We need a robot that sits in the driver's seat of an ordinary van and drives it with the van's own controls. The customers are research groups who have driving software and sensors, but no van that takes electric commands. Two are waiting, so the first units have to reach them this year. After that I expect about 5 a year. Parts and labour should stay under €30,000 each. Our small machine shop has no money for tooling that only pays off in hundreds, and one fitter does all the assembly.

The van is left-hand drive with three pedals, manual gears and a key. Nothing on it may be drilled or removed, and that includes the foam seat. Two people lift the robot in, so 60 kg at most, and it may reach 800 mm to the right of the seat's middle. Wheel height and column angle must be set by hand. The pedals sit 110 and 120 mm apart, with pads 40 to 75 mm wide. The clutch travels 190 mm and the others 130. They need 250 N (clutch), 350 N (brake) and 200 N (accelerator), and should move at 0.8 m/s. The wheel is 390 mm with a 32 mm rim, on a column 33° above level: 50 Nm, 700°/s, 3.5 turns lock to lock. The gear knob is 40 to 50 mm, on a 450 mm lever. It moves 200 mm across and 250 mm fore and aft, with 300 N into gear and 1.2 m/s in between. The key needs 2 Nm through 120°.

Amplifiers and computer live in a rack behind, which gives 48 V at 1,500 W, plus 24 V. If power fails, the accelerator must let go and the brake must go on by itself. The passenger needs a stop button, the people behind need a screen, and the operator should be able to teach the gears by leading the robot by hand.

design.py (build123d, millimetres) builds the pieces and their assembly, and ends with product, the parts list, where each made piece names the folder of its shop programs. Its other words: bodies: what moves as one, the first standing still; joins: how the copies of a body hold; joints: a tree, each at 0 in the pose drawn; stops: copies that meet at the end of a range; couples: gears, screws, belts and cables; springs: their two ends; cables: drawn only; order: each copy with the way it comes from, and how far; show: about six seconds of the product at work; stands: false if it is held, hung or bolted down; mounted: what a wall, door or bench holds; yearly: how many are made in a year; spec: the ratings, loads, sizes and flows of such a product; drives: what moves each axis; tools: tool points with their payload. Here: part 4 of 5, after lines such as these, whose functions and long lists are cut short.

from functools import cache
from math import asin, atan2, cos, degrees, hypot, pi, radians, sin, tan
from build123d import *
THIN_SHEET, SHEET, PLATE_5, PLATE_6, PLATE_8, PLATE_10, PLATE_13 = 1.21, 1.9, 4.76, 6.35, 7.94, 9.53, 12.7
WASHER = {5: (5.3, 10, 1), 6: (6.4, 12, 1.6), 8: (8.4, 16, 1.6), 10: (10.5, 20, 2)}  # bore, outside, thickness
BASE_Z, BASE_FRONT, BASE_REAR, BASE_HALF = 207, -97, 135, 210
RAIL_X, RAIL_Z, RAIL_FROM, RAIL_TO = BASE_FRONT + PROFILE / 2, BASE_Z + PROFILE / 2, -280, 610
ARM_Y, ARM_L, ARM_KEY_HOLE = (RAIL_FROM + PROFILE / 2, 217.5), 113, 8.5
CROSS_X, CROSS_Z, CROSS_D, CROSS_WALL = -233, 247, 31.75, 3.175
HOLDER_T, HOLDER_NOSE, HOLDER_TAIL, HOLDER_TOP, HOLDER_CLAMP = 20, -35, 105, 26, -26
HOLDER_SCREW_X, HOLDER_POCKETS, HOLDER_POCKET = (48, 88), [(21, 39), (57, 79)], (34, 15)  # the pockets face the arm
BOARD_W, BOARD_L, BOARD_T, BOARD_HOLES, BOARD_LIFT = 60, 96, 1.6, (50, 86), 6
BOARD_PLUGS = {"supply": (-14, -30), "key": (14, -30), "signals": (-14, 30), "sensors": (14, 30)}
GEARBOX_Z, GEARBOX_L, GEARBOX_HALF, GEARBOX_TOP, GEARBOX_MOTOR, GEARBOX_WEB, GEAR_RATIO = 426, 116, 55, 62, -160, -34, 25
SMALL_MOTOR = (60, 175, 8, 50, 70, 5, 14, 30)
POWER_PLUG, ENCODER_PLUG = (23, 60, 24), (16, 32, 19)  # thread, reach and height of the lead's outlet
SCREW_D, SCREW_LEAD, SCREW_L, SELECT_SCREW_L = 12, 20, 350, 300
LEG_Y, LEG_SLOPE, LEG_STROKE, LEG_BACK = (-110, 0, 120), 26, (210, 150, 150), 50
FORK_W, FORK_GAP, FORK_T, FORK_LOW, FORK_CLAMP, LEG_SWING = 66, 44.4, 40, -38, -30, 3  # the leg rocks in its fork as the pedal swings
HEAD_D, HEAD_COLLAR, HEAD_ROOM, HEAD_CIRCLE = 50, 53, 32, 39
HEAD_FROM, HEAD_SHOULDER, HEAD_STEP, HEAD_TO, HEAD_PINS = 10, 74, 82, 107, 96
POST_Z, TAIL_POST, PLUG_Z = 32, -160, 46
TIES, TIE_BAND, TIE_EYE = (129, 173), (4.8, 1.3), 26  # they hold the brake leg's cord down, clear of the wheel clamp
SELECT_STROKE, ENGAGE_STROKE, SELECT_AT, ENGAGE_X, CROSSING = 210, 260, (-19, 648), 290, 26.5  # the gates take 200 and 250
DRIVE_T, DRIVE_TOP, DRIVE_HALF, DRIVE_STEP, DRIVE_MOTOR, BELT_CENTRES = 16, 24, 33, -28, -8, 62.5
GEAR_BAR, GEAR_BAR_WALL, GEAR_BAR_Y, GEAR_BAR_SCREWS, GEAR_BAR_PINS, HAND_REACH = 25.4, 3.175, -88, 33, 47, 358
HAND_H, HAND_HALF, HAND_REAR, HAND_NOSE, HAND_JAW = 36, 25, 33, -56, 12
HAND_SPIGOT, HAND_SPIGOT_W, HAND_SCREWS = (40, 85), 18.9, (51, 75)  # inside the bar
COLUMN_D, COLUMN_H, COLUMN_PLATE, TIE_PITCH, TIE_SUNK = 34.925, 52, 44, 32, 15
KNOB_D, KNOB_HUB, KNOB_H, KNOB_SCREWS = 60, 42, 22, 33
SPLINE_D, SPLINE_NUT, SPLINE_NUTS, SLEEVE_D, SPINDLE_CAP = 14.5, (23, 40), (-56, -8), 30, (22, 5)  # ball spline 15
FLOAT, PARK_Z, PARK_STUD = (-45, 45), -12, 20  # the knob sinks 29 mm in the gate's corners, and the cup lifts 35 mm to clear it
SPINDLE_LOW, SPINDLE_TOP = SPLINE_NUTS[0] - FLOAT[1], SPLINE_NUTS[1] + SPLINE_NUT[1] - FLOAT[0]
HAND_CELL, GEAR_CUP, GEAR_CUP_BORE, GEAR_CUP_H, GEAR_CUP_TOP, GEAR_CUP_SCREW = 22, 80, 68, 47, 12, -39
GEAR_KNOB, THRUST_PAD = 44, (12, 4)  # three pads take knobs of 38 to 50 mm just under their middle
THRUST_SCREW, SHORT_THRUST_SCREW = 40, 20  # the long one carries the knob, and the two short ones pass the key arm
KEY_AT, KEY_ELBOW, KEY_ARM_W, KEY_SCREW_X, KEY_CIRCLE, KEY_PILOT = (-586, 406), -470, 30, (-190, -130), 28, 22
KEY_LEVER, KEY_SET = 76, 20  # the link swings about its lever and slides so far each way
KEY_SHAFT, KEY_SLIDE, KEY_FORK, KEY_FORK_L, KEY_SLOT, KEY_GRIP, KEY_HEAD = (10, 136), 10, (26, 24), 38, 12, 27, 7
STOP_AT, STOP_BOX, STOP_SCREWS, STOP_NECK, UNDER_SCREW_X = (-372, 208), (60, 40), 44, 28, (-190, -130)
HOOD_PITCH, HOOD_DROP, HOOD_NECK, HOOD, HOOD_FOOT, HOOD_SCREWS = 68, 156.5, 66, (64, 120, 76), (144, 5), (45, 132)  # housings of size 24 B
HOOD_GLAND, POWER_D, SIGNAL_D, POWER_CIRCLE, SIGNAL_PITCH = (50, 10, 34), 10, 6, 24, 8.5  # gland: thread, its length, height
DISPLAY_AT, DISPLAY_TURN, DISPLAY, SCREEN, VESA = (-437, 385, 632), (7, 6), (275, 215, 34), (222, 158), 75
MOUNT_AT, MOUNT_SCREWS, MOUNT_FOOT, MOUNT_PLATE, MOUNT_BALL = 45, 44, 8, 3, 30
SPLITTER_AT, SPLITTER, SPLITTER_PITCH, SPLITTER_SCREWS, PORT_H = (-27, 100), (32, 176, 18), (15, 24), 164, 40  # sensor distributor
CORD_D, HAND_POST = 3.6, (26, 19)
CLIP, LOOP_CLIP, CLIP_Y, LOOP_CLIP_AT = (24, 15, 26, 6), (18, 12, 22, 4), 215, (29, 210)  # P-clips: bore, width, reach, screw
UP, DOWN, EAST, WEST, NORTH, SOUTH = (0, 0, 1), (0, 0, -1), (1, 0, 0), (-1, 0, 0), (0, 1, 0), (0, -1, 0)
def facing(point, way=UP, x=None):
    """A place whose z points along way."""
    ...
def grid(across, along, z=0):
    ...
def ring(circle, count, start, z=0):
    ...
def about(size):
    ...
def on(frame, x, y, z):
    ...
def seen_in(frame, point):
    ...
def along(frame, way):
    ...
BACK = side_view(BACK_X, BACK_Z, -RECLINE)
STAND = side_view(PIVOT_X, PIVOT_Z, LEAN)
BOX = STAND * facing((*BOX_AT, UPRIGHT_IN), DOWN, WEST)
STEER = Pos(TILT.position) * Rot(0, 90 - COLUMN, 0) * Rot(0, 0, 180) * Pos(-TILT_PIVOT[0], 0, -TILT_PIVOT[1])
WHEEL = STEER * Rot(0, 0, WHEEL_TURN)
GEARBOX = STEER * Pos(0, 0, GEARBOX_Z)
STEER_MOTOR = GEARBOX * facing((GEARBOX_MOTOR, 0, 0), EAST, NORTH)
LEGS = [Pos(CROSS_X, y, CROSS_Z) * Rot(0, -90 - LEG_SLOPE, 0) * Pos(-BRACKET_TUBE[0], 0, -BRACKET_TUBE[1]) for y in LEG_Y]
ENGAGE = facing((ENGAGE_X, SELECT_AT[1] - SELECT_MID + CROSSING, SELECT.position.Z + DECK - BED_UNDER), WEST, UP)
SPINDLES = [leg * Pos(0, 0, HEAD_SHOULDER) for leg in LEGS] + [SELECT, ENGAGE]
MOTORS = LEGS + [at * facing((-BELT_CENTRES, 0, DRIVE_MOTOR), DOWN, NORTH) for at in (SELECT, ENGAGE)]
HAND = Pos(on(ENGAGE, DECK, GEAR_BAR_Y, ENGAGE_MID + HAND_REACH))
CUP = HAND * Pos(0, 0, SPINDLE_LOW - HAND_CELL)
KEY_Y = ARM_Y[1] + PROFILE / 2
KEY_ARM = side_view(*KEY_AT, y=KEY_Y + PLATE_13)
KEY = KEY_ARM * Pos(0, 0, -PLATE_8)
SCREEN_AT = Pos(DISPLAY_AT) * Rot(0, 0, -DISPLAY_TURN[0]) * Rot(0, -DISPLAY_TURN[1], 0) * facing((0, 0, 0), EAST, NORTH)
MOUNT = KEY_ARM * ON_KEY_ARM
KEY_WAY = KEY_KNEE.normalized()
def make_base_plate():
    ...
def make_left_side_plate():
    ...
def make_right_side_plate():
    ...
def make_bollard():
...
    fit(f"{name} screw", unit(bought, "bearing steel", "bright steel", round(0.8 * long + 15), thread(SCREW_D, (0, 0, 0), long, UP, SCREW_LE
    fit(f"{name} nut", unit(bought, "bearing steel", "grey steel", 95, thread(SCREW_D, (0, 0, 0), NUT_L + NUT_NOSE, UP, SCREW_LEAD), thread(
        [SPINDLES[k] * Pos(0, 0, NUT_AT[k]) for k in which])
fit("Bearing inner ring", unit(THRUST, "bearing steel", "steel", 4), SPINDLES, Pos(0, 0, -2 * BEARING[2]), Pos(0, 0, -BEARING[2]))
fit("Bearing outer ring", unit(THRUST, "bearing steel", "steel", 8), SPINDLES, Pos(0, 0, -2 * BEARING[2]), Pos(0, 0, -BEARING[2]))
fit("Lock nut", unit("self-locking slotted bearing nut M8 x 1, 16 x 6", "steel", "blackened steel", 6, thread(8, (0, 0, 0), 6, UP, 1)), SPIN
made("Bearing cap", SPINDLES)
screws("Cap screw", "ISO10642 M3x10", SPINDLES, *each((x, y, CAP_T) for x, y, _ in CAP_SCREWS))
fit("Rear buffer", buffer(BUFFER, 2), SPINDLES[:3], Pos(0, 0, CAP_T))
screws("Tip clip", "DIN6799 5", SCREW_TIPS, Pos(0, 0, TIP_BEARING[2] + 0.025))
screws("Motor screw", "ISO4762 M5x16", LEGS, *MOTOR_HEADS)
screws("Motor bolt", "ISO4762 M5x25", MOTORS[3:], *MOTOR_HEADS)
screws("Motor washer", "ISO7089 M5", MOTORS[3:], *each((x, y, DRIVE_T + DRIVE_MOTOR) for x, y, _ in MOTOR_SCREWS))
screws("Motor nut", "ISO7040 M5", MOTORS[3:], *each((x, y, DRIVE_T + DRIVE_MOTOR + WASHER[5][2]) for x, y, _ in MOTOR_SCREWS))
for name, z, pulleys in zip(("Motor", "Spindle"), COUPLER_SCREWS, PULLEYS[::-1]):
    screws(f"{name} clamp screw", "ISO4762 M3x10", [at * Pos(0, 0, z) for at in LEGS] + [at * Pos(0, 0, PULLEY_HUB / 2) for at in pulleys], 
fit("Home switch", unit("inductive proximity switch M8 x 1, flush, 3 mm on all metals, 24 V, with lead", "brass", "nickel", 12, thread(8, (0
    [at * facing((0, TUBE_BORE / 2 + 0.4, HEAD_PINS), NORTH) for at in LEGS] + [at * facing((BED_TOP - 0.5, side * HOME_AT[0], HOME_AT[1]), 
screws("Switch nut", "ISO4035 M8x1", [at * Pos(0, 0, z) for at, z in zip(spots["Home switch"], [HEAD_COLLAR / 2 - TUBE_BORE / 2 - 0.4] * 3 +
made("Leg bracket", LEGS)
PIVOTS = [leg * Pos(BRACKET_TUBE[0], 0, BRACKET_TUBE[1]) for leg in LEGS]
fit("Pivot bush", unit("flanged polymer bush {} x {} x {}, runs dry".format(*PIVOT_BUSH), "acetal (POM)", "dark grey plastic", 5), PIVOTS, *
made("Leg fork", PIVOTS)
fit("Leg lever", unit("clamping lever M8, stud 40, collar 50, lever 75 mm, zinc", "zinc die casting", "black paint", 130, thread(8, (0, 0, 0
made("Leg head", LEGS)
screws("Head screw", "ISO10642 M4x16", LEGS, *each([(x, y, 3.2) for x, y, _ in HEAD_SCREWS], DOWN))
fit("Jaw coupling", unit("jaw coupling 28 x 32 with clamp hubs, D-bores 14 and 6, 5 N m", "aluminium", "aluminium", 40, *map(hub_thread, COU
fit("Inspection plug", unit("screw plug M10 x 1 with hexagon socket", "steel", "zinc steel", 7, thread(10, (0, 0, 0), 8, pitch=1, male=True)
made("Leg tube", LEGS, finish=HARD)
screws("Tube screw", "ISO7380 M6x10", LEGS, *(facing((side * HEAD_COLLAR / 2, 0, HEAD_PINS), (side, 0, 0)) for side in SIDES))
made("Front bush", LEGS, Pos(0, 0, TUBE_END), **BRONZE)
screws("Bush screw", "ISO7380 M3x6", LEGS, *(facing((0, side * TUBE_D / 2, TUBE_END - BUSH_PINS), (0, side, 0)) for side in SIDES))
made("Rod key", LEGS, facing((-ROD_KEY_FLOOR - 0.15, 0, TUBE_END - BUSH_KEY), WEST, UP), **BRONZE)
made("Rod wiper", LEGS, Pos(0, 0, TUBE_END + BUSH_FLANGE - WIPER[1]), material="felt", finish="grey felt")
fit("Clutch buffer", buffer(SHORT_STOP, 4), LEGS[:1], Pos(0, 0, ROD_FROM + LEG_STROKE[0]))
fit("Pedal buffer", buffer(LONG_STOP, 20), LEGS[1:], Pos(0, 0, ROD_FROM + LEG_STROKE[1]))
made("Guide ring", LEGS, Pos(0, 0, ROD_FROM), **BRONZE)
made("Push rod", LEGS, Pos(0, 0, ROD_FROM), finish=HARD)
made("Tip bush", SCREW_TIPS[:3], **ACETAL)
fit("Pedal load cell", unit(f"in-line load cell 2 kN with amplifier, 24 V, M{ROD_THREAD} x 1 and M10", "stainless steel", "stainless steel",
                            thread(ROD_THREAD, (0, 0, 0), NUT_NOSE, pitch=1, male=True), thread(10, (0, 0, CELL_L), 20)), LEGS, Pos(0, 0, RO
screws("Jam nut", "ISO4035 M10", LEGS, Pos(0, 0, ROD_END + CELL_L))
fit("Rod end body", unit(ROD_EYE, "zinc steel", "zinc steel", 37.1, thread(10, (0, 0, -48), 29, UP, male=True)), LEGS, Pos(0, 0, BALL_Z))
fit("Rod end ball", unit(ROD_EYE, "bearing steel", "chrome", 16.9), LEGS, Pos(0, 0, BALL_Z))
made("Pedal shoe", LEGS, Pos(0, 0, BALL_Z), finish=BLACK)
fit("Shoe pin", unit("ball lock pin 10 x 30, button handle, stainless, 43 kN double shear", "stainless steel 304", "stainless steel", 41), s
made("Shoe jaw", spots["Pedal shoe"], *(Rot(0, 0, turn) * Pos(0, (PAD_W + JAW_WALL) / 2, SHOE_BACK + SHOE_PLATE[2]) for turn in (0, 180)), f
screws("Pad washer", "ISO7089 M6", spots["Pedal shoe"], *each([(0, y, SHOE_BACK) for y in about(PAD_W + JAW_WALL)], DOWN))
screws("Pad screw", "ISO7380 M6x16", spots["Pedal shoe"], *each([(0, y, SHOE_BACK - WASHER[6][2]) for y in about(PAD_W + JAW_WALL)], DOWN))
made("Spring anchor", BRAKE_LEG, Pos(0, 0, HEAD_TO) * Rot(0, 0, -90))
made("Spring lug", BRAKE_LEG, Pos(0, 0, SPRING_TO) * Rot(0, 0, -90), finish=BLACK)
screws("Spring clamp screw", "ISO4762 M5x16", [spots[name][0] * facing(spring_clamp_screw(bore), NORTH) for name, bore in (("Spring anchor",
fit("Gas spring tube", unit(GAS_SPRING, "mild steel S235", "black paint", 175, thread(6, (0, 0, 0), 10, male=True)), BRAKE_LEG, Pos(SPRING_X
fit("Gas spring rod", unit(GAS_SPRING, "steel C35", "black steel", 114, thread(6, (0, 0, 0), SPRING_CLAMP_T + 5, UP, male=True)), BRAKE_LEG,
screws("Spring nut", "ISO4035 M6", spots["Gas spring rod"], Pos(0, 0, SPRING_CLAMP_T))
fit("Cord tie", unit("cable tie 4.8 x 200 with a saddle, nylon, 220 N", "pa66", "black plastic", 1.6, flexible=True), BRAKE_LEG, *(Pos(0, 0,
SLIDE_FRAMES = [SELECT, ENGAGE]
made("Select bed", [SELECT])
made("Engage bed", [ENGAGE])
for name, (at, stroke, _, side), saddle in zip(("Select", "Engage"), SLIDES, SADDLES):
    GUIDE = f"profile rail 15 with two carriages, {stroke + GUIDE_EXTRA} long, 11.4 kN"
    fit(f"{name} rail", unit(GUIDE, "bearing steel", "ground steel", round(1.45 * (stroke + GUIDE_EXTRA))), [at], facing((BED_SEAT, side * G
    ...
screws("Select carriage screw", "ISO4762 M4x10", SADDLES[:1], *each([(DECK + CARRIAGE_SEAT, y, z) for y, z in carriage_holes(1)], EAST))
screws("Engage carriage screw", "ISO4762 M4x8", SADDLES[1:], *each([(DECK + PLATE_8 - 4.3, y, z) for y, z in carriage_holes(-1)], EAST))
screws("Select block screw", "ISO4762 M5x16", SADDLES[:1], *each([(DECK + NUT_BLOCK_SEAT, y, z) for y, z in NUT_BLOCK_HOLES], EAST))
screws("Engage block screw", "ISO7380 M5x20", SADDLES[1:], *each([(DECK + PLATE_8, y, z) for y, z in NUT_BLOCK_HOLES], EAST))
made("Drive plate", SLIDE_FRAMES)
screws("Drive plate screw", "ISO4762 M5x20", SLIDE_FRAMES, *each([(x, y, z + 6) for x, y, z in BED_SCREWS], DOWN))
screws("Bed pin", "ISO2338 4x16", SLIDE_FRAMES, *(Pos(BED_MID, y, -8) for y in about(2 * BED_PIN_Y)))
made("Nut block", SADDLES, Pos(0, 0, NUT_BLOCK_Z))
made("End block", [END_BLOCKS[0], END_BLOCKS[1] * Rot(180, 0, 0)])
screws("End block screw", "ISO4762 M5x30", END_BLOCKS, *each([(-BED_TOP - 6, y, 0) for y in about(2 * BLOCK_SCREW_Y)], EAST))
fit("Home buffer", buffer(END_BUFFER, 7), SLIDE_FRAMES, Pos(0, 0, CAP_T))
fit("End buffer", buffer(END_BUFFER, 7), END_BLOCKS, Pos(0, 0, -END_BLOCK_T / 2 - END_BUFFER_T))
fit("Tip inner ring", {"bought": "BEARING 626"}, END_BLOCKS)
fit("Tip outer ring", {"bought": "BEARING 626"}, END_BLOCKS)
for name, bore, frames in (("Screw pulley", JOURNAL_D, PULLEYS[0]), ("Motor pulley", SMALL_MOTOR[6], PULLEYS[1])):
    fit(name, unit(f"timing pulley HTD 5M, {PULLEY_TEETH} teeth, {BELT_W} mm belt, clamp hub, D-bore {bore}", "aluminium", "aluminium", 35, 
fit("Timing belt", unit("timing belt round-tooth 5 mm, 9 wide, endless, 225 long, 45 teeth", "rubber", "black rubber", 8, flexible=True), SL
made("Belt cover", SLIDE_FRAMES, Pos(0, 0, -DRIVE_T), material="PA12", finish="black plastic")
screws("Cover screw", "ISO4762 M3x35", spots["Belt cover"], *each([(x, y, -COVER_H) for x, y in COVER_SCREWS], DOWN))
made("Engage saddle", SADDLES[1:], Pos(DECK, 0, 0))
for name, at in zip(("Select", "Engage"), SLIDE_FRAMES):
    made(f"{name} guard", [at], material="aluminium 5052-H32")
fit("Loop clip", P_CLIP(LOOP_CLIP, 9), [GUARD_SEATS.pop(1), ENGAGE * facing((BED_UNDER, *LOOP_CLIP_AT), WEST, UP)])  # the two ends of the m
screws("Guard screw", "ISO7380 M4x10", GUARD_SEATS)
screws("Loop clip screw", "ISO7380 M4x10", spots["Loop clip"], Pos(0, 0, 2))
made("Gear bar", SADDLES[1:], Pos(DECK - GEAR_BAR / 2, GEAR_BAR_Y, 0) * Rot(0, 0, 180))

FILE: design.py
fit("Square plug", unit("ribbed tube plug for square tube 25.4", "LDPE", "grey plastic", 3), spots["Gear bar"], facing((0, 0, GEAR_BAR_ENDS[0]), DOWN, EAST))
screws("Bar screw", "ISO4762 M6x10", spots["Gear bar"], *each([(GEAR_BAR_WALL - GEAR_BAR / 2, 0, z) for z in about(2 * GEAR_BAR_SCREWS)], EAST))
fit("Bar pin", unit("slotted spring pin ISO 8752, 5 x 10", "spring steel", "blackened steel", 0.9), spots["Gear bar"], *each([(-GEAR_BAR / 2 - 7, 0, z) for z in about(2 * GEAR_BAR_PINS)], EAST))  # 5.5 across when free

screws("Hand screw", "ISO7380 M6x16", spots["Gear bar"], *each([(GEAR_BAR / 2, 0, HAND_REACH - x) for x in HAND_SCREWS], EAST))
made("Hand block", [HAND])
made("Hand column", [HAND], finish=BLACK)
made("Column plate", [HAND], Pos(0, 0, COLUMN_H))
screws("Tie screw", "ISO4762 M4x80", [HAND], *each(grid(TIE_PITCH, TIE_PITCH, TIE_SUNK - HAND_H), DOWN))
made("Teaching knob", [HAND], Pos(0, 0, COLUMN_H + PLATE_8), finish=BRIGHT)
screws("Knob screw", "ISO10642 M3x16", spots["Column plate"], *each(ring(KNOB_SCREWS, 2, 0), DOWN))
BALL_SPLINE = f"ball spline 15 with two sealed nuts {SPLINE_NUT[0]} x {SPLINE_NUT[1]}, shaft {SPINDLE_TOP - SPINDLE_LOW} long, M12 stud and M6 hole, 4.4 kN each"
fit("Hand spindle", unit(BALL_SPLINE, "bearing steel", "ground steel", 220, thread(12, (0, 0, SPINDLE_LOW), 11, male=True), thread(6, (0, 0, SPINDLE_TOP), 14)), [HAND])
fit("Spline nut", unit(BALL_SPLINE, "bearing steel", "ground steel", 65), [HAND], *(Pos(0, 0, z) for z in SPLINE_NUTS))
screws("Spline screw", "ISO4026 M4x4", [HAND], *(facing(p, NORTH) * Pos(0, 0, 4) for p in SPLINE_SCREWS))
made("Spindle cap", [HAND], Pos(0, 0, SPINDLE_TOP), finish=BRIGHT)
screws("Float screw", "ISO10642 M6x16", spots["Spindle cap"], Pos(0, 0, SPINDLE_CAP[1]))
fit("Hand lever", unit(f"clamping lever M6, stud {PARK_STUD} with brass tip, lever 48 mm, zinc", "zinc die casting", "chrome", 42, thread(6, (0, 0, 0), PARK_STUD, male=True)),
    [HAND], facing((0, -SPLINE_D / 2 - PARK_STUD, PARK_Z), SOUTH, (-1, 0, -2)))
fit("Hand load cell", unit("two-axis load cell 1 kN with amplifier, 24 V, M12", "stainless steel", "stainless steel", 110, thread(12, (0, 0, 0), 13), thread(12, (0, 0, -HAND_CELL), 11, male=True)), [HAND], Pos(0, 0, SPINDLE_LOW))
made("Gear cup", [CUP], finish=BLACK)
THRUST_SCREWS, SWIVEL_SOCKETS, SWIVEL_BALLS = [CUP * at for at in CUP_SCREWS], "Swivel socket, Short swivel socket", "Swivel ball, Short swivel ball"
for name, long, grams, frames in (("Swivel", THRUST_SCREW, 14, THRUST_SCREWS[:1]), ("Short swivel", SHORT_THRUST_SCREW, 7, THRUST_SCREWS[1:])):
    SWIVEL_UNIT = f"thrust screw M8 x {long} with swivel pad {THRUST_PAD[0]}"
    fit(f"{name} socket", unit(SWIVEL_UNIT, "acetal (POM)", "black plastic", 1), frames, Pos(0, 0, GEAR_KNOB / 2 + THRUST_PAD[1]))
    fit(f"{name} ball", unit(SWIVEL_UNIT, "steel", "blackened steel", grams, thread(8, (0, 0, 4), long - 4, UP, male=True)), spots[f"{name} socket"])
screws("Cup nut", "ISO4035 M8", THRUST_SCREWS, Pos(0, 0, GEAR_CUP / 2))
fit("Cup knob", unit("ball knob 28 with M8 thread, DIN 319", "plastic", "black plastic", 15, thread(8, (0, 0, 0), 14, UP)), spots["Swivel ball"], Pos(0, 0, THRUST_SCREW - 11))

# ---- Key arm, stop button, connectors, display
KEY_DRIVE = "DC motor 36 x 110 with 100:1 gearhead and encoder, 24 V 20 W, 60 rpm, 3 N m"
made("Key arm", [KEY_ARM], finish=BLACK)
made("Key link", [KEY], finish=BLACK)
screws("Key washer", "ISO7089 M8", [KEY], facing(KEY_WAY * KEY_LEVER, DOWN, KEY_WAY.cross(Vector(UP))))
fit("Key lever", unit("clamping lever M8, stud 20, lever 65 mm, zinc", "zinc die casting", "black paint", 70, thread(8, (0, 0, 0), 20, male=True)), spots["Key washer"], Pos(0, 0, WASHER[8][2]))
fit("Key motor", unit(KEY_DRIVE, "steel and zinc", "grey zinc steel", 409, *(thread(3, p, 7) for p in ring(KEY_CIRCLE, 4, 45))), [KEY])
fit("Key motor shaft", unit(KEY_DRIVE, "steel C45", "steel", 11), [KEY])
screws("Key motor screw", "ISO4762 M3x12", [KEY], *each(ring(KEY_CIRCLE, 4, 45, PLATE_8)))
FLEXIBLE = f"flexible shaft 9 x 140 with a sliding square end, {2 * KEY_SLIDE} travel, 3 N m, bore 8 and pin 7"
fit("Flexible shaft", unit(FLEXIBLE, "spring steel", "blackened steel", 75, thread(4, (0, 9, KEY_SHAFT[0] + 5), 5, SOUTH)), [KEY])
fit("Shaft slider", unit(FLEXIBLE, "steel", "blackened steel", 14), [KEY])
screws("Shaft set screw", "ISO4026 M4x6", [KEY], facing((0, 9, KEY_SHAFT[0] + 5), NORTH))
made("Key fork", [KEY], Pos(0, 0, KEY_FORK_Z), finish=BLACK)
screws("Fork set screw", "ISO4026 M4x8", spots["Key fork"], facing((0, 11, 6), NORTH))
fit("Thumb screw", unit("knurled thumb screw M5 x 16 with thrust tip", "steel", "blackened steel", 14, thread(5, (0, 0, 0), 16, UP, male=True)), spots["Key fork"], *(facing((side * KEY_HEAD / 2, 0, KEY_GRIP), (side, 0, 0)) for side in SIDES))
STOP, STOP_UNIT = Pos(*STOP_AT, BASE_Z), "emergency stop button in a box 60 x 60, 30 mm head, twist release, 2 NC"
made("Stop plate", [STOP])
fit("Stop box", unit(STOP_UNIT, "PC", "#e4e4e8 plastic", 70, *(thread(4, p, 12, UP) for p in grid(STOP_SCREWS, STOP_SCREWS))), [STOP])
fit("Stop button", unit(STOP_UNIT, "PA6", "#d02a14 plastic", 35), [STOP], Pos(0, 0, STOP_BOX[1]))
screws("Stop box screw", "ISO4762 M4x16", [STOP], *each(grid(STOP_SCREWS, STOP_SCREWS, -PLATE_6), DOWN))
made("Connector plate", spots["Tube holder"][:1], Pos(sum(HOLDER_SCREW_X) / 2, RAIL_Z - CROSS_Z, HOLDER_T))
HOODS = [spots["Connector plate"][0] * Pos(x, -HOOD_DROP, PLATE_6) for x in about(HOOD_PITCH)]
for name, poles, leads, at in zip(("Power", "Signal"), ("18 poles and earth, 40 A", "108 poles, 10 A"), (f"six leads of {POWER_D}", f"ten leads of {SIGNAL_D}"), HOODS):
    fit(f"{name} connector", unit(f"heavy-duty connector size 24 B in a surface housing with an M{HOOD_GLAND[0]} entry, keyed, {poles}", "aluminium A380", "grey paint", 520,
                                  thread(HOOD_GLAND[0], HOOD_PORT.position, HOOD_GLAND[1] + 2, SOUTH, 1.5)), [at])
    fit(f"{name} gland", unit(f"cable gland M{HOOD_GLAND[0]} x 1.5 with an insert for {leads} mm", "pa6", "grey plastic", 60, thread(HOOD_GLAND[0], (0, 0, 0), HOOD_GLAND[1], pitch=1.5, male=True)), [at * HOOD_PORT])
screws("Connector screw", "ISO4762 M5x12", HOODS, *each(grid(*HOOD_SCREWS, HOOD_FOOT[1])))
MONITOR = "flat display 11 inch, 24 V 12 W, VESA 75"
fit("Display case", unit(MONITOR, "ABS", "#eeeef0 plastic", 1100, *(thread(4, p, 10, UP) for p in grid(VESA, VESA, -DISPLAY[2]))), [SCREEN_AT])
fit("Display screen", unit(MONITOR, "glass", "#141a14 plastic", 350), [SCREEN_AT])
fit("Display gasket", unit(MONITOR, "foam", "black rubber", 2), [SCREEN_AT])
fit("Display arm", unit("display arm with two ball heads, 380 long, VESA 75, 3 kg", "aluminium", "black paint", 420, *(thread(5, (x, 0, 0), MOUNT_FOOT, UP) for x in about(MOUNT_SCREWS))), [MOUNT])
screws("Mount screw", "ISO7380 M5x20", [MOUNT], *each([(x, 0, -PLATE_13) for x in about(MOUNT_SCREWS)], DOWN))
screws("Display screw", "ISO7380 M4x10", [VESA_AT], *each(grid(VESA, VESA, MOUNT_PLATE)))
fit("Sensor distributor", unit("passive sensor distributor with ten keyed M8 plugs and a 19-pole trunk, 24 V", "PBT", "black plastic", 160), WORLD, Pos(*SPLITTER_AT, BASE_Z))
screws("Distributor screw", "ISO4762 M4x16", spots["Sensor distributor"], *(Pos(0, y, 10) for y in about(SPLITTER_SCREWS)))

# ---- Spiral cords: they take the load cells' signals off the moving rods and the gear arm
POSTS = [leg * facing((x, 0, z), EAST, UP) for x, z in ((HEAD_D / 2, POST_Z), (SMALL_MOTOR[0] / 2, TAIL_POST)) for leg in LEGS]
POSTS += [ENGAGE * facing((DRIVE_TOP, 0, -DRIVE_T / 2), EAST, UP), HAND * Pos(*HAND_POST)]
fit("Cord post", unit("cord grip post 12 x 27 for a 3.6 mm cord, M6 stud", "nickel-plated brass", "nickel", 20, thread(6, (0, 0, 0), 7, male=True)), POSTS)
EYES = [on(post, 0, 0, POST_EYE) for post in POSTS]
CELL_EYES = [on(cell, CELL_OUT[0], 0, CELL_OUT[2] + 5.5) for cell in spots["Pedal load cell"]]
CORD_ENDS = {"Leg cord": list(zip(EYES, CELL_EYES))[::2], "Brake cord": [(on(spots["Cord tie"][1], TIE_EYE, 0, 0), CELL_EYES[1])], "Arm cord": [EYES[6:]], "Motor cord": list(zip(EYES[3:6], EYES))}
COILS = {"Leg cord": (11, 6.5), "Brake cord": (11, 6.5), "Motor cord": (14, 8), "Arm cord": (15, 11)}  # outside diameter, pitch as fitted
for name, ends in CORD_ENDS.items():
    long = (ends[0][1] - ends[0][0]).length
    fit(name, unit(f"spiral cord 4 x 0.14 mm2, coil {COILS[name][0]}, stretches to four times its block length", "polyurethane rubber", "black plastic", round(long / 18), flexible=True),
        [facing(a + (b - a).normalized() * 0.2, b - a) for a, b in ends])


def spiral(name):
    a, b = CORD_ENDS[name][0]
    return make_spiral_cord(round((b - a).length - 0.4, 1), *COILS[name])


# ======================================================================== what moves, and the order of assembly
def copies(names, k=None):
    """The copies of these pieces: all of them, or those in frame k."""
    return [f"{name}-{n + 1}" for name in names.split(", ") for n in range(len(spots[name])) if k is None or n // share[name] == k]


def one(name, k=0):
    return copies(name, k)[0]


def servo(parts, k):
    """These parts of linear axis k's motor; the brake has a stronger one of its own."""
    name, n = ("Brake motor", 0) if k == 1 else ("Servomotor", k - (k > 1))
    return [one(f"{name} {part}", n) for part in parts.split(", ")]


def spot(copy):
    name, _, n = copy.rpartition("-")
    return spots[name][int(n) - 1]


def put(names, k=None, way=UP, travel=60, together=False):
    """Steps for these copies, each from a way given in its own coordinates; those that come the same way share a step."""
    steps = {}
    for copy in copies(names, k) if isinstance(names, str) else names:
        coming = tuple(round(v, 5) for v in along(spot(copy), way))
        steps.setdefault(next(iter(steps)) if together and steps else coming, []).append(copy)
    return [{"put": group, "from": list(coming), "travel": travel} for coming, group in steps.items()]


def first(names, k=None):
    return [{"put": copies(names, k) if isinstance(names, str) else names}]


def aside(name, steps, frame, way, travel):
    """Built on the bench, then brought in from that way."""
    return [{"group": name, "steps": steps}, {"put": [f"@{name}"], "from": list(along(frame, way)), "travel": travel}]


def carried(name, steps, *path):
    return [{"group": name, "steps": steps}, {"put": [f"@{name}"], "path": [list(move) for move in path]}]


PEDALS, GEARS = ("clutch", "brake", "accelerator"), ("select", "engage")
SERVO_PARTS = "case, stator, rotor, encoder"
BALL_SCREW = ["Ball screw-1", "Ball screw-2", "Ball screw-3", "Select ball screw-1", "Ball screw-4"]
BALL_NUT = [name.replace("screw", "nut") for name in BALL_SCREW]
REAR_BUFFER, FRONT_BUFFER = copies("Rear buffer, Home buffer"), copies("Clutch buffer, Pedal buffer, End buffer")
LEG_PARTS = ("Leg bracket, Pivot bush, Leg head, Head screw, Inspection plug, Leg tube, Tube screw, Front bush, Bush screw, Rod key, Rod wiper, Bearing outer ring, Bearing cap, Cap screw, Rear buffer, "
             "Motor screw, Power plug, Encoder plug, Home switch, Switch nut, Cord post, Motor cord")
SPINDLE_PARTS = "Bearing inner ring, Lock nut, Tip clip, Spindle clamp screw"
HAND_PARTS = "Gear bar, Square plug, Bar screw, Bar pin, Hand screw, Hand block, Hand column, Column plate, Tie screw, Teaching knob, Knob screw, Spline nut, Spline screw, Hand lever"
LEG_CORDS = ["Leg cord-1", "Brake cord-1", "Leg cord-2"]

bodies = {"frame": ["Base plate-1"]}
for k, pedal in enumerate(PEDALS):
    bodies[f"{pedal} leg"] = [*copies(LEG_PARTS, k), *servo("case, stator, encoder", k), FRONT_BUFFER[k], one("Cord post", k + 3), LEG_CORDS[k]]
    bodies[f"{pedal} rod"] = [BALL_NUT[k], *copies("Guide ring, Push rod, Pedal load cell, Jam nut, Rod end body", k)]
    bodies[f"{pedal} shoe"] = copies("Rod end ball, Pedal shoe, Shoe pin, Shoe jaw, Pad washer, Pad screw", k)
    bodies[f"{pedal} screw"] = [BALL_SCREW[k], *copies(f"{SPINDLE_PARTS}, Tip bush, Jaw coupling, Motor clamp screw", k), *servo("rotor", k)]
bodies["brake leg"] += [*copies("Spring anchor, Gas spring tube, Cord tie"), "Spring clamp screw-1"]
bodies["brake rod"] += [*copies("Spring lug, Gas spring rod, Spring nut"), "Spring clamp screw-2"]
bodies["select slide"] = [BALL_NUT[3], "Nut block-1", "Cord post-7", "Arm cord-1", *copies("Guard screw")[2:],
                          *copies("Select carriage, Select carriage screw, Select block screw, Engage bed, Engage rail, Engage rail screw, Engage guard"),
                          *copies("Bearing outer ring, Bearing cap, Cap screw, Home switch, Switch nut, Power plug, Encoder plug", 4), *servo("case, stator, encoder", 4),
                          *copies("Drive plate, Drive plate screw, Bed pin, Motor bolt, Motor washer, Motor nut, End block, End block screw, Home buffer, End buffer, Tip outer ring, Timing belt, "
                                  "Belt cover, Cover screw, Loop clip, Loop clip screw", 1)]
bodies["gear arm"] = [BALL_NUT[4], "Nut block-2", "Cord post-8", *copies(f"Engage carriage, Engage carriage screw, Engage block screw, Engage saddle, {HAND_PARTS}")]

bodies["gear spindle"] = copies(f"Hand spindle, Spindle cap, Float screw, Hand load cell, Gear cup, {SWIVEL_BALLS}, Cup nut, Cup knob")
bodies |= {f"gear pad {k + 1}": [pad] for k, pad in enumerate(copies(SWIVEL_SOCKETS))}
for k, gear in enumerate(GEARS):
    bodies[f"{gear} screw"] = [BALL_SCREW[k + 3], *copies(SPINDLE_PARTS, k + 3), *copies("Screw pulley, Tip inner ring", k)]
    bodies[f"{gear} rotor"] = [*servo("rotor", k + 3), *copies("Motor clamp screw", k + 3), one("Motor pulley", k)]
bodies["wheel clamp"] = copies("Gearbox output, Sensor key, Hub key, Torque sensor shaft, Sensor shaft screw, Spring coupling, Coupling screw, Wheel hub, Hub plate, Hub screw, Hub plate screw, "
                               "Bridge, Bridge slide, Slide washer, Slide screw, Draw screw, Draw nut, Clamp bar, Screw cup, Cup screw, Rim hook, Rim liner, Steering wheel")
bodies["steering rotor"] = copies("Steering motor rotor, Motor key, Gearbox input")
bodies["key shaft"] = copies("Key motor shaft, Flexible shaft, Shaft set screw")
bodies["key holder"] = copies("Shaft slider, Key fork, Fork set screw, Thumb screw")


def joint(name, kind, parent, moves, frame, way=UP, **more):
    return {"name": name, "type": kind, "on": parent, "moves": moves, "at": list(frame.position), "axis": list(along(frame, way)), **more}


joints = [joint("steering", "hinge", "frame", "wheel clamp", GEARBOX, range=[-650, 650]), joint("steering rotor", "hinge", "frame", "steering rotor", STEER_MOTOR),
          joint("key", "hinge", "frame", "key shaft", KEY, range=[0, 120]),
          joint("key reach", "slide", "key shaft", "key holder", KEY, range=[-KEY_SLIDE, KEY_SLIDE], holds_by="load")]  # the fork stays on the key as the seat gives
couples = [{"follows": "steering rotor", "drive": "steering", "ratio": GEAR_RATIO, "between": ["Gearbox input-1", "Gearbox output-1"], "unit": True}]
# Each linear axis is referenced on its home switch with the shoes' pins drawn and the cup parked; the encoders then keep the count.
drives = [{"joint": "steering", "by": ["Steering motor case-1", "Steering motor rotor-1"], "rated": 54, "peak": 65, "speed": 800, "brake": False},  # 2.4 N m x 25 x 0.9; peak at 24 A
          {"joint": "key", "by": ["Key motor-1", "Key motor shaft-1"], "rated": 2, "peak": 3, "speed": 180, "brake": False}]
stops = [{"joint": "key reach", "at": side * KEY_SLIDE, "between": ["Shaft slider-1", "Flexible shaft-1"]} for side in SIDES]
for k, pedal in enumerate(PEDALS):  # a pedal's arc stands 18 mm off its chord at most, which rocks the leg by under 1.5 degrees
    joints += [joint(f"{pedal} swing", "hinge", "frame", f"{pedal} leg", PIVOTS[k], NORTH, range=[-LEG_SWING, LEG_SWING], holds_by="load")]
    stops += [{"joint": f"{pedal} swing", "at": side * LEG_SWING, "between": copies("Leg bracket, Leg fork", k)} for side in SIDES]
LINEAR = [(pedal, f"{pedal} leg", f"{pedal} rod", (-LEG_BACK, stroke), 1000) for pedal, stroke in zip(PEDALS, LEG_STROKE)]
LINEAR += [("select", "frame", "select slide", about(SELECT_STROKE), 1500), ("engage", "select slide", "gear arm", about(ENGAGE_STROKE), 1500)]
for k, (axis, parent, moves, (low, high), speed) in enumerate(LINEAR):
    joints += [joint(axis, "slide", parent, moves, spot(BALL_NUT[k]), range=[low, high]), joint(f"{axis} screw", "hinge", parent, f"{axis} screw", SPINDLES[k])]
    couples += [{"follows": f"{axis} screw", "drive": axis, "ratio": -360 / SCREW_LEAD, "between": [BALL_SCREW[k], BALL_NUT[k]], "unit": True}]
    drives += [{"joint": axis, "by": servo("case, rotor", k), "rated": 535 if k == 1 else 355 if k < 3 else 335, "peak": 890 if k < 3 else 840, "speed": speed, "brake": False}]  # 1.27 N m (brake 1.91) x 2 pi x 0.9 / 20 mm, less belt and carriages; peak at 30 A
    stops += [{"joint": axis, "at": low, "between": [BALL_NUT[k], REAR_BUFFER[k]]}, {"joint": axis, "at": high, "between": [copies("Guide ring, Nut block")[k], FRONT_BUFFER[k]]}]
    if k < 3:
        joints += [joint(f"{axis} shoe", "ball", moves, f"{axis} shoe", spots["Rod end ball"][k], NORTH, range={"tilt": [-5, 5], "lean": [-5, 5], "turn": [-30, 30]}, slack=True)]
    else:
        joints += [joint(f"{axis} rotor", "hinge", parent, f"{axis} rotor", MOTORS[k], DOWN)]
        couples += [{"follows": f"{axis} rotor", "drive": f"{axis} screw", "between": copies("Motor pulley, Screw pulley", k - 3), "belt": one("Timing belt", k - 3)}]
joints += [joint("gear float", "slide", "gear arm", "gear spindle", HAND, range=list(FLOAT), holds_by=["Hand lever-1", "Hand spindle-1"])]  # parked for fitting; for driving the lever is loosened
stops += [{"joint": "gear float", "at": end, "between": pair} for end, pair in zip(FLOAT, (["Spindle cap-1", "Spline nut-2"], ["Hand load cell-1", "Hand column-1"]))]
joints += [joint(f"gear pad {k + 1}", "ball", "gear spindle", f"gear pad {k + 1}", spot(pad), range=[-10, 10], slack=True) for k, pad in enumerate(copies(SWIVEL_SOCKETS))]


def pairs(a, b, how):
    return [[p, q, how] for p, q in zip(copies(a) if isinstance(a, str) else a, copies(b) if isinstance(b, str) else b)]


# Screws, set screws, ball nuts and load cells go in with medium thread lock, which stands under no join
joins = [*pairs(REAR_BUFFER, "Bearing cap", "glue"), *pairs(FRONT_BUFFER, "Front bush, End block", "glue"), *pairs("Rim liner, Rod wiper", "Rim hook, Front bush", "glue"),
         *pairs("Upright cap, Round plug, Square plug", "Upright, Cross tube, Cross tube, Gear bar", "press"), *pairs("Bar pin", ["Engage saddle-1"] * 2, "press"),
         *pairs("Bed pin", "Select bed, Select bed, Engage bed, Engage bed", "press"), *pairs("Pivot bush", sorted(copies("Leg bracket") * 2), "press"),
         *pairs("Leg fork, Tube holder", ["Cross tube-1"] * 5, "clamp"), *pairs("Collar", ["Pivot shaft-1"] * 2, "clamp"), *pairs("Rim liner", ["Steering wheel-1"] * 4, "clamp"),
         *pairs("Jaw coupling, Screw pulley", BALL_SCREW, "clamp"), *pairs("Jaw coupling, Motor pulley", [servo("rotor", k)[0] for k in range(5)], "clamp"),
         *pairs("Spring anchor, Spring lug", copies("Leg tube, Push rod", 1), "clamp"), *pairs("Shoe pin", "Pedal shoe", "snap"), *pairs("Cord tie", ["Leg tube-2"] * 2, "tie"),
         *pairs(["Strap-1"] * 2, "Left cheek, Right cheek", "tie"),  # buckled round the cheeks and the backrest
         *pairs("Motor cord", "Cord post", "clamp"), *pairs("Motor cord", copies("Cord post")[3:], "clamp")]
# Spiral cords, which stretch and shrink between their grips
springs = [{"copy": copy, "from": [f"{pedal} leg", list(a)], "to": [f"{pedal} rod", list(b)]} for copy, pedal, (a, b) in
           zip(copies("Leg cord, Brake cord"), ("clutch", "accelerator", "brake"), CORD_ENDS["Leg cord"] + CORD_ENDS["Brake cord"])]
springs += [{"copy": "Arm cord-1", "from": ["select slide", list(EYES[6])], "to": ["gear arm", list(EYES[7])]}]


def spindle_steps(k):
    inner, outer = copies("Bearing inner ring", k), copies("Bearing outer ring", k)
    return [*put([inner[0], outer[0]]), *put([inner[1], outer[1]]), *put("Bearing cap", k), *put("Cap screw", k), *put([REAR_BUFFER[k]]),
            *put([BALL_SCREW[k], BALL_NUT[k]], travel=110), *put("Lock nut", k)]


def motor_steps(k):
    fixing = put("Motor screw", k, travel=190) if k < 3 else [*put("Motor bolt", k - 3, travel=190), *put("Motor washer", k - 3), *put("Motor nut", k - 3)]
    return [*put(servo(SERVO_PARTS, k), way=DOWN), *fixing, *put("Power plug, Encoder plug", k, travel=20)]


def leg_steps(k):
    bush = [*first("Front bush", k), *put("Rod key", k), *put("Rod wiper", k), *put([FRONT_BUFFER[k]], way=DOWN)]
    shoe = [*first("Pedal shoe", k), *put("Shoe jaw", k), *put("Pad washer", k), *put("Pad screw", k)]
    anchor = [*put("Spring anchor", travel=430), *put("Spring clamp screw", 0)] if k == 1 else []
    spring = [*put("Gas spring tube, Gas spring rod", travel=430), *put("Spring lug"), *put("Spring nut"), *put("Spring clamp screw", 1)] if k == 1 else []
    return [*first("Leg head", k), *spindle_steps(k), *put("Tip bush", k), *put("Tip clip", k, WEST), *put("Guide ring", k, travel=310), *put("Push rod", k, travel=290),
            *put("Leg tube", k, travel=460), *put("Tube screw, Home switch, Inspection plug", k, travel=30), *put("Switch nut", k, travel=35), *anchor,
            *aside(f"{PEDALS[k]} bush", bush, LEGS[k], UP, 220), *put("Bush screw", k), *put("Jaw coupling", k, DOWN), *put("Spindle clamp screw", k),
            *put("Leg bracket", k, DOWN), *put("Head screw", k), *motor_steps(k), *put("Motor clamp screw", k),
            *put("Pivot bush", k, travel=20), *put("Leg fork", k, WEST), *put("Leg lever", k), *spring, *put("Pedal load cell", k),
            *aside(f"{PEDALS[k]} tip", [*first("Rod end body, Rod end ball", k), *put("Jam nut", k, DOWN)], LEGS[k], UP, 40), *aside(f"{PEDALS[k]} shoe", shoe, LEGS[k], UP, 40), *put("Shoe pin", k, travel=45)]

def slide_steps(k):
    name, at = GEARS[k].capitalize(), SLIDE_FRAMES[k]
    end = [*first("End block", k), *put("Tip inner ring, Tip outer ring", k), *put("End buffer", k, DOWN)]
    drive = [*first("Drive plate", k), *spindle_steps(k + 3), *motor_steps(k + 3), *put("Nut block", k, travel=220), *aside(f"{GEARS[k]} end", end, at, UP, 40), *put("Tip clip", k + 3, WEST, 20)]
    carriages = copies(f"{name} carriage")
    return [*put("Bed pin", k, DOWN, 20), *put(f"{name} rail"), *put(f"{name} rail screw"), *put(carriages[:1], way=EAST, travel=300), *put(carriages[1:], way=EAST, travel=240),
            *aside(f"{GEARS[k]} drive", drive, at, DOWN, 420), *put("Drive plate screw", k), *put("End block screw", k),
            *put("Screw pulley, Motor pulley", k), *put("Spindle clamp screw, Motor clamp screw", k + 3),
            {"put": copies("Timing belt", k), "in_place": "wound"},  # endless: it goes on with the motor's pulley and is tightened by sliding the motor
            *put("Belt cover", k, DOWN), *put("Cover screw", k), *put("Home switch", k + 3, travel=20), *put("Switch nut", k + 3, travel=35),
            *put(f"{name} guard", way=EAST), *put(copies("Guard screw")[2 * k:2 + 3 * k], travel=20), *put("Loop clip", k, travel=15), *put("Loop clip screw", k, travel=20)]


def nuts_in(name, k=None, travel=120, way=WEST):
    """Slot nuts slide in from the profile's end, the farthest first."""
    found = sorted(copies(name, k), key=lambda copy: spot(copy).position.dot(along(spot(copy), way)))
    return [step for copy in found for step in put([copy], way=way, travel=travel)]


def knob_steps(knob):
    return [*put(f"{knob} washer"), *put(f"{knob} knob, {knob} knob stud")]


rail_steps = [*first("Cross rail"), *nuts_in("Base slot nut", travel=470), *nuts_in("Bed slot nut", travel=340), *nuts_in("Clip slot nut", travel=520),
              *(step for k, way in enumerate((SOUTH, NORTH)) for step in aside(f"side arm {k + 1}", [*first([f"Side arm-{k + 1}"]), *put([f"Arm screw-{k + 1}"])], HERE, way, 390)),
              *nuts_in("Plate slot nut"), *nuts_in("Key slot nut"), *nuts_in("Holder slot nut", 0), *nuts_in("Holder slot nut", 1)]
pedal_steps = [*first("Cross tube"), *(step for k in (2, 1, 0) for step in aside(f"{PEDALS[k]} leg", leg_steps(k), HERE, SOUTH, 470))]
cup_steps = [*first("Gear cup"), *({"put": [pad, ball], "path": [list(along(spot(pad), (0, 0, -33))), [0, 0, -30]]} for pad, ball in zip(copies(SWIVEL_SOCKETS), copies(SWIVEL_BALLS))),
             *put("Cup nut"), *put("Cup knob")]
hand_steps = [*first("Hand block"), *put(["Cord post-8"]), *put("Hand column"), *aside("knob", [*first("Column plate"), *put("Teaching knob"), *put("Knob screw")], HERE, UP, 40), *put("Tie screw", travel=90),
              *put("Hand spindle, Spline nut", way=DOWN, travel=150), *put("Spline screw"), *put("Spindle cap"), *put("Float screw"), *put("Hand lever"), *put("Hand load cell", way=DOWN),
              *aside("cup", cup_steps, HERE, DOWN, 40)]
arm_steps = [*first("Engage saddle"), *put("Bar pin"), *put("Gear bar", way=EAST), *put("Square plug", travel=12), *put("Bar screw"), *aside("hand", hand_steps, HERE, WEST, 60), *put("Hand screw")]
box_steps = [*first("Upright", 0), *put("Junction box"), *put("Box screw"), *put("Board spacer"), *put("Junction board"), *put("Board screw"), *put("Sensor socket, Gland, Trunk gland"), *put("Sensor plug"),
             *put("Box lid"), *put("Lid screw"), *put("Rear lid screw")]
head_steps = [*first("Gearbox housing, Gearbox bearing, Gearbox output, Gearbox input"),
              *aside("steering motor", [*first("Steering motor case, Steering motor stator, Steering motor rotor, Steering motor encoder"), *put("Motor key")], STEER_MOTOR, DOWN, 60),
              *put("Steering motor screw", travel=150), *put("Power plug, Encoder plug", 5), *put("Cradle"), *put("Cradle screw"),
              *aside("torque sensor", [*first("Torque sensor housing, Torque sensor shaft"), *put("Sensor key"), *put("Torque plug")], STEER, DOWN, 60), *put("Sensor shaft screw", travel=120),
              *put("Sensor stay", way=NORTH), *put("Stay screw"), *put("Stay foot screw"), *put("Spring coupling", way=DOWN), *put("Coupling screw", 1),
              *put("Left tilt plate"), *put("Right tilt plate", way=DOWN), *knob_steps("Arc"), *put("Guide block"), *put("Guide washer"), *put("Guide bolt, Guide screw")]
stand_steps = [*first("Pivot shaft"), *aside("left upright", box_steps, STAND, UP, 160), *put("Upright", 1, travel=110), *put("Upright cap"), *put(["Collar-1"], travel=80), *put(["Collar-2"], way=DOWN, travel=80),
               *put("Collar lever"), *aside("steering head", head_steps, STAND, NORTH, 400), *knob_steps("Height")]
bridge_steps = [*first("Wheel hub"), *put("Hub key"), *put("Hub plate", way=DOWN), *put("Hub screw"), *put("Bridge", way=DOWN), *put("Hub plate screw")]
back_steps = [*first("Back bar"), *(step for k, way in enumerate((UP, DOWN)) for step in aside(f"brace {k + 1}", [*first([f"Brace-{k + 1}"]), *put([f"Back spacer-{k + 1}"])], BACK, way, 20))]


def half_steps(k):
    """One side of the wheel clamp slides in under the bridge."""
    hooks = [step for n in (2 * k, 2 * k + 1) for step in aside(f"hook {n + 1}", [*first("Rim hook", n), *put("Rim liner", n, WEST)], WHEEL, DOWN, 20)]
    steps = [*first("Clamp bar", k), *hooks, *put("Bridge slide", k), *put("Screw cup", k), *put(copies("Cup screw")[3 * k:3 * k + 3]), *put("Draw screw", k)]
    nut = {"put": copies("Draw nut", k), "path": [list(along(HALVES[k], way)) for way in ((0, -32, 0), (260, 0, 0))]}
    return [*aside(f"clamp half {k + 1}", steps, HALVES[k], NORTH, 120), nut, *put("Slide washer", k), *put("Slide screw", k)]


wheel_steps = [*bridge_steps, *half_steps(0), {"put": ["Steering wheel-1"], "path": [list(along(WHEEL, (0, -30, 0))), list(along(WHEEL, (0, 0, -120)))]}, *half_steps(1)]
link_steps = [*first("Key link"), *put("Key motor, Key motor shaft", way=DOWN), *put("Key motor screw"), *put("Flexible shaft, Shaft slider"), *put("Shaft set screw"), *put("Key fork"), *put("Fork set screw"), *put("Thumb screw")]
key_steps = [*first("Key arm"), *aside("key link", link_steps, KEY, -KEY_WAY, 80), *put("Key washer"), *put("Key lever")]
stop_steps = [*first("Stop plate"), *put("Stop box, Stop button"), *put("Stop box screw")]
connector_steps = [*first("Connector plate"), *put("Power connector, Signal connector"), *put("Connector screw"), *put("Power gland, Signal gland", travel=20)]
order = [*first("Base plate"), *aside("rail", rail_steps, HERE, UP, 60), *put("Base screw"), *put("Sensor distributor"), *put("Distributor screw"),
         *put("Left side plate, Right side plate", way=NORTH), *put("Side screw"), {"put": ["Seat strap-1"], "in_place": "tied"}, *put("Bollard"), *put("Bollard screw"),
         *put("Left cheek, Right cheek", way=NORTH, travel=150), *put("Cheek screw"),
         *put(["Tube holder-2"]), *put("Holder screw"), *carried("legs", pedal_steps, (0, -22, 0), (0, 0, 200)),
         *put(["Tube holder-1"]), *aside("connectors", connector_steps, HERE, SOUTH, 90), *put("Holder washer"), *put("Left holder screw"), *put("Holder clamp screw"), *put("Round plug", travel=20),
         *put("Select bed", way=EAST), *put("Select bed screw"), *slide_steps(0), *put("Engage bed", way=EAST), *put("Select carriage screw, Select block screw"), *slide_steps(1),
         *aside("gear arm", arm_steps, HERE, UP, 60), *put("Engage carriage screw, Engage block screw"), *put(copies("Cord post")[:7]),
         *aside("stand", stand_steps, HERE, UP, 250), *put("Pivot screw"), *aside("braces", back_steps, HERE, UP, 60), *put("Back bar screw", travel=90), *knob_steps("Brace"),
         *put("Back plate"), *put("Back plate screw"),
         *aside("wheel", wheel_steps, WHEEL, DOWN, 50), *put("Coupling screw", 0), *aside("key drive", key_steps, HERE, WEST, 130), *put("Key arm screw", travel=28),
         *aside("stop", stop_steps, HERE, DOWN, 120), *put("Plate screw"), *put("Cable clip"), *put("Clip screw, Base clip screw"), {"put": copies("Cord tie"), "in_place": "tied"},
         {"put": copies("Leg cord, Brake cord, Arm cord"), "in_place": "threaded"}, {"put": copies("Motor cord"), "in_place": "threaded"},
         *put("Display arm"), *put("Mount screw", travel=24), *put("Display case, Display screen, Display gasket"), *put("Display screw"),
         {"put": ["Strap-1"], "in_place": "tied"}]  # the straps are buckled


# ======================================================================== cables
def run(*corners, body="frame", start=None, bend=60):
    """The points and directions of a lead that rounds these corners; start: the body of its first point, if that is another."""
    corners = [Vector(p) for p in corners]
    ways = [(b - a).normalized() for a, b in zip(corners, corners[1:])]
    room = [(b - a).length * (0.5 if 0 < k < len(ways) - 1 else 0.98) for k, (a, b) in enumerate(zip(corners, corners[1:]))]
    points = [(corners[0], ways[0])]
    for k, corner in enumerate(corners[1:-1]):
        reach = min(room[k], room[k + 1], bend * tan(radians(ways[k].get_angle(ways[k + 1])) / 2) + 10)
        points += [(corner - ways[k] * reach, ways[k]), (corner + ways[k + 1] * reach, ways[k + 1])]
    points += [(corners[-1], ways[-1])]
    return [[body if k or not start else start, [round(v, 1) for v in p], [round(v, 3) for v in way]] for k, (p, way) in enumerate(points) if k in (0, len(points) - 1) or
            min((p - points[k - 1][0]).length, (p - corners[-1]).length) > 3]


def out_of(copy, point, way, straight):
    """Where a lead leaves that copy, and its first corner."""
    start = on(spot(copy), *point)
    return [start, start + along(spot(copy), way) * straight]


def lead(kind, *runs):
    return {"d": kind[0], "finish": kind[1], "through": [point for points in runs for point in points]}


POWER, SIGNAL, THIN, KEY_LEAD = (POWER_D, "#c4c7cc plastic"), (SIGNAL_D, "#d2d4d8 plastic"), (CORD_D, "black plastic"), (5, "black plastic")
TORQUE, TRUNK, CORES = (4.5, "#b4c4dc plastic"), (7, "#9aa4ae plastic"), (3, "blue plastic")
LANE_X, LANE_Z, LANE_RISE, LANE_CREST, LOOP_Y = (-171, -133), 236, -150, 290, 628
IN_CLIP = [(-6, 0), (6, 0), (0, -8), (0, 8), (-5.5, 8.4), (5.5, 8.4), (5.5, -8.4)]  # where the leads lie in a clip: across, up
IN_LOOP = [(0, -3.7), (0, 5.2), (-6.3, 2.5), (6.3, 2.5)]
RAIL_CLIP, NEAR_CLIP = (on(at, *clip_eye(CLIP)) for at in spots["Cable clip"])
FIXED_CLIP, MOVING_CLIP = (on(at, *clip_eye(LOOP_CLIP)) for at in spots["Loop clip"])


def lane(hood, k, y=None):
    """From y under the legs, over the left arm, down through hole k of that connector's gland."""
    u, v = (POWER_HOLES, SIGNAL_HOLES)[hood][k]
    port, x = on(HOODS[hood] * HOOD_PORT, u, v, -HOOD_GLAND[1] - 2), LANE_X[hood] + u
    under = [] if y is None else [(x, y, LANE_Z - v), (x, LANE_RISE, LANE_Z - v)]
    return [*under, (x + 0.6 * (port.X - x), ARM_Y[0], LANE_CREST - v), (port.X, port.Y, LANE_CREST - v), port]

def sensor_port(k, rise=28):
    return out_of("Sensor distributor-1", SPLITTER_PORTS[k], UP, rise)[::-1]


def over_rail(k):
    """Along the select slide, round its end, and through the clip on the cross rail."""
    across, up = IN_CLIP[k]
    return [RAIL_CLIP + Vector(x + across, y, z + up) for x, y, z in ((140, 140, 7), (140, 62 - across, 7), (0, 52 - across, 0), (0, -52, 0))]


def loop(k, *start):
    """On the select slide: from the start through the clip under the engage bed, and round the loop as far as its straight leg."""
    across, up = IN_LOOP[k]
    come, back = MOVING_CLIP + Vector(across, 0, up), FIXED_CLIP + Vector(-across, 0, up)
    corners = [*start, come - Vector(0, 42 if k else 10, 0), (come.X, LOOP_Y + across, come.Z), (back.X, LOOP_Y + across, back.Z), back]
    return run(*corners, body="select slide")[:-1]


def from_loop(k):
    across, up = IN_LOOP[k]
    return [FIXED_CLIP + Vector(-across, y, up) for y in (LOOP_CLIP[1] / 2, -40)]


def past_key_arm(k):
    return [(-500, KEY_Y + 23 + 7 * k, 210), (-400, KEY_Y + 7 * k, 182), (-280, 157 + 7 * k, 188)]


def along_side(k):
    """Down to the back of the base, through the clip beside the near side plate, and over the cross rail."""
    across, up = IN_CLIP[k]
    return [NEAR_CLIP + Vector(x, y + across, z + up) for x, y, z in ((66 - across, 72, 0), (66 - across, 0, 0), (-45, 0, 0), (-100, -4, 62))]


power, encoder = ([out_of(plug, (size[1], 0, size[2]), EAST, 35) for plug in copies(name)] for name, size in (("Power plug", POWER_PLUG), ("Encoder plug", ENCODER_PLUG)))
home = [out_of(switch, (0, 0, SWITCH_L), UP, 15) for switch in copies("Home switch")]
key_gland, supply_gland, signal_gland = (out_of(gland, (0, 0, -6), UP, GLAND_L + 6 + straight) for gland, straight in zip(copies("Gland, Trunk gland"), (18, 40, 45)))

# Supply. The rack in the van's load space feeds the two frame connectors:
#   48 V 30 A bus from a buffered converter, through a 40 A fuse and two contactors in series, to six servo amplifiers, each of which limits its motor's current
#     (12 A rated and 30 A peak; brake 18 A and 30 A; steering 20 A and 24 A)
#   24 V 2 A for sensors and key motor, fused on the junction board, and 0.5 A for the display, fused in the rack
#   5 V 0.03 A from the junction board's regulator, for the key motor's encoder
# Clutch, brake, accelerator, select, engage and steering motors: amplifiers 1 to 6, a power lead each (4 x 2.5 mm2, screened, 30 A plug) and an encoder lead each (8 x 0.14 mm2).
#   Power connector: 18 phases on 40 A poles, and the earth of all motors on the housing's contact.
#   Signal connector: six encoders, the junction board's supply (6 cores) and signals (12 cores), the display (8 cores) and the stop button (4 cores).
# Five home switches, four load cells and the torque sensor: thin leads to the distributor, its trunk to the junction board, the signal lead to the rack's inputs.
# Key motor and its encoder: the H-bridge on the junction board, limited to 1.4 A, through the front gland.
# Stop button: each of its two contacts has its own pair of cores to the rack's safety relay, which watches for cross faults and reads back both contactors.
#   The rack lets the accelerator go, declutches, brakes, selects neutral and turns the key off; after 3 s the relay cuts the 48 V, the 24 V and the van's ignition feed.
# Without power the ignition feed opens, the accelerator's own spring pushes its leg back, and the gas spring holds the brake on with 450 to 540 N, less drag;
#   a resistor that the contactors close across the brake's motor keeps its rod under 0.5 m/s.
cables = []
for k, (y, power_way, signal_way) in enumerate(zip(LEG_Y, (lane(0, 4), lane(0, 3, -85), lane(0, 0, -10)), (lane(1, 3), lane(1, 5, -105), lane(1, 4, 15)))):
    leg = f"{PEDALS[k]} leg"
    cables += [lead(POWER, run(*power[k], *power_way, start=leg)),
               lead(SIGNAL, run(*encoder[k], (-146, y - 49, 256 if k else 262), *signal_way, start=leg)),
               lead(THIN, run(*home[k], (-275, y + 68, 274), (-235, y + 40, 288), (-80, y + 40, 288), *sensor_port(2 + 4 * k), start=leg)),
               lead(THIN, run(*out_of(f"Cord post-{k + 4}", (-6, 0, POST_EYE), WEST, 26), (-42, y + 5, 385), (-44, y + 5, 310), *sensor_port(1 + 4 * k), start=leg))]
cables += [lead(THIN, run(EYES[1], *(on(LEGS[1], x, 0, z) for x, z in ((HEAD_D / 2 + POST_EYE, 80), (TIE_EYE + 8, HEAD_TO), (TIE_EYE, TIES[0] - 8), (TIE_EYE, TIES[1]))), body="brake leg")),
           lead(POWER, run(*power[3], *over_rail(0), (-176, 95, 226), *lane(0, 2, -20)[1:])),
           lead(SIGNAL, run(*encoder[3], (30, 400, 200), *over_rail(2), (-124, 110, 228), *lane(1, 2, 0)[1:])),
           lead(THIN, run(*home[3], (45, 405, 206), *over_rail(6), (-60, 125, 275), *sensor_port(7))),
           lead(POWER, loop(0, *power[4]), run(*from_loop(0), *over_rail(1), (-164, 75, 226), *lane(0, 1, -20)[1:])),
           lead(SIGNAL, loop(1, *encoder[4], (70, 445, 235), (80, 445, 286)), run(*from_loop(1), *over_rail(3), (-120, 90, 250), *lane(1, 6, 40))),
           lead(THIN, loop(2, *home[4], (55, 470, 247), (70, 462, 283)), run(*from_loop(2), *over_rail(5), (-55, 140, 282), *sensor_port(8))),
           lead(THIN, loop(3, *out_of("Cord post-7", (-6, 0, POST_EYE), WEST, 22), (326, 450, 345), (310, 450, 284), (125, 454, 284)), run(*from_loop(3), *over_rail(4), (-80, 104, 276), *sensor_port(4, 58))),
           lead(THIN, run(*out_of("Hand load cell-1", (24, 0, -HAND_CELL / 2), EAST, 12), *(on(HAND, *p) for p in ((36, -22, -48), (95, -24, -30), (95, -20, 14))),
                          *out_of("Cord post-8", (6, 0, POST_EYE - 11), EAST, 24)[::-1], body="gear arm", start="gear spindle")),
           lead(POWER, run(*power[5], (138, 20, 300), (125, -30, 222), *along_side(0)[1:], (-172, -190, 330), *lane(0, 5))),
           lead(SIGNAL, run(*encoder[5], (105, -40, 290), *along_side(1), (-124, -180, 288), *lane(1, 9))),
           lead(SIGNAL, run(*supply_gland, (135, -81, 330), *along_side(2), (-141, -186, 282), *lane(1, 7))),
           lead(SIGNAL, run(*signal_gland, (128, -70, 400), (112, -62, 290), *along_side(3), (-133, -184, 292), *lane(1, 8))),
           lead(TRUNK, run(*out_of("Sensor plug-1", (0, 12.5, BOX_PLUG_OUT[2]), NORTH, 26), (-30, -25, 425), *sensor_port(0, 60))),
           lead(TORQUE, run(*out_of("Torque plug-1", (0, 0, SENSOR_PLUG_L), UP, 45), (-95, 20, 460), (-40, 45, 410), *sensor_port(3, 60))),
           lead(KEY_LEAD, run(*out_of("Key motor-1", (0, 0, -110.5), DOWN, 25), (-560, 380, 340), (-545, 300, 270), *past_key_arm(0), (-200, 147, 192), (-106, 147, 205), (-104, 70, 252), (-92, 50, 300), (-48, 35, 305), (-42, -55, 330), (-64, -42, 392), *key_gland[::-1])),
           lead(SIGNAL, run(*out_of("Stop box-1", (STOP_BOX[0] / 2 + 12, -10, 14), EAST, 30), (-275, 163, 208), (-160, 160, 212), *lane(1, 0, 90))),
           lead(SIGNAL, run(*out_of("Display case-1", (0, -70, -DISPLAY[2]), DOWN, 45), (-522, 345, 460), (-535, 310, 270), *past_key_arm(1), (-140, 164, 196), *lane(1, 1, 100)))]
for port, inside, plug in (("Trunk gland-1", -6, "supply"), ("Trunk gland-2", -6, "signals"), ("Gland-1", -6, "key"), ("Sensor socket-1", -8, "sensors")):
    mouth, pad = on(spot(port), 0, 0, inside), on(spot("Junction board-1"), *BOARD_PLUGS[plug], BOARD_T)
    cables += [lead(CORES, run(mouth, on(BOX, BOARD_PLUGS[plug][0], *seen_in(BOX, mouth)[1:]), pad))]

if __name__ == "__main__":
    assembly = Compound(children=[
        *[at * make_base_plate() for at in spots["Base plate"]],  # Base plate
        *[at * make_left_side_plate() for at in spots["Left side plate"]],  # Left side plate
        *[at * make_right_side_plate() for at in spots["Right side plate"]],  # Right side plate
        *[at * screw("Side screw") for at in spots["Side screw"]],  # Side screw
        *[at * make_bollard() for at in spots["Bollard"]],  # Bollard
        *[at * make_seat_strap() for at in spots["Seat strap"]],  # Seat strap
        *[at * screw("Bollard screw") for at in spots["Bollard screw"]],  # Bollard screw
        *[at * make_cross_rail() for at in spots["Cross rail"]],  # Cross rail
        *[at * make_side_arm() for at in spots["Side arm"]],  # Side arm
        *[at * make_arm_screw() for at in spots["Arm screw"]],  # Arm screw
        *[at * make_slot_nut(6) for at in spots["Base slot nut"]],  # Base slot nut
        *[at * screw("Base screw") for at in spots["Base screw"]],  # Base screw
        *[at * make_slot_nut(6) for at in spots["Bed slot nut"]],  # Bed slot nut

        *[at * screw("Select bed screw") for at in spots["Select bed screw"]],  # Select bed screw
        *[at * make_slot_nut(6) for at in spots["Plate slot nut"]],  # Plate slot nut
        *[at * screw("Plate screw") for at in spots["Plate screw"]],  # Plate screw
        *[at * make_slot_nut(6) for at in spots["Clip slot nut"]],  # Clip slot nut
        *[at * make_cable_clip(CLIP) for at in spots["Cable clip"]],  # Cable clip
        *[at * screw("Clip screw") for at in spots["Clip screw"]],  # Clip screw
        *[at * screw("Base clip screw") for at in spots["Base clip screw"]],  # Base clip screw
        *[at * make_slot_nut(6) for at in spots["Key slot nut"]],  # Key slot nut
        *[at * screw("Key arm screw") for at in spots["Key arm screw"]],  # Key arm screw
        *[at * make_tube_holder() for at in spots["Tube holder"]],  # Tube holder
        *[at * make_slot_nut(8) for at in spots["Holder slot nut"]],  # Holder slot nut
        *[at * screw("Holder screw") for at in spots["Holder screw"]],  # Holder screw
        *[at * make_ring(*WASHER[8]) for at in spots["Holder washer"]],  # Holder washer
        *[at * screw("Left holder screw") for at in spots["Left holder screw"]],  # Left holder screw
        *[at * screw("Holder clamp screw") for at in spots["Holder clamp screw"]],  # Holder clamp screw
        *[at * make_cross_tube() for at in spots["Cross tube"]],  # Cross tube
        *[at * make_round_plug() for at in spots["Round plug"]],  # Round plug
        *[at * make_left_cheek() for at in spots["Left cheek"]],  # Left cheek
        *[at * make_right_cheek() for at in spots["Right cheek"]],  # Right cheek
        *[at * screw("Cheek screw") for at in spots["Cheek screw"]],  # Cheek screw
        *[at * make_back_plate() for at in spots["Back plate"]],  # Back plate
        *[at * screw("Back plate screw") for at in spots["Back plate screw"]],  # Back plate screw
        *[at * make_back_bar() for at in spots["Back bar"]],  # Back bar
        *[at * make_back_spacer() for at in spots["Back spacer"]],  # Back spacer
        *[at * screw("Back bar screw") for at in spots["Back bar screw"]],  # Back bar screw
        *[at * make_strap() for at in spots["Strap"]],  # Strap
        *[at * make_pivot_shaft() for at in spots["Pivot shaft"]],  # Pivot shaft
        *[at * screw("Pivot screw") for at in spots["Pivot screw"]],  # Pivot screw
        *[at * make_upright() for at in spots["Upright"]],  # Upright
        *[at * make_upright_cap() for at in spots["Upright cap"]],  # Upright cap
        *[at * make_collar() for at in spots["Collar"]],  # Collar
        *[at * make_clamping_lever(6, 20, 5, 48) for at in spots["Collar lever"]],  # Collar lever
        *[at * make_brace() for at in spots["Brace"]],  # Brace
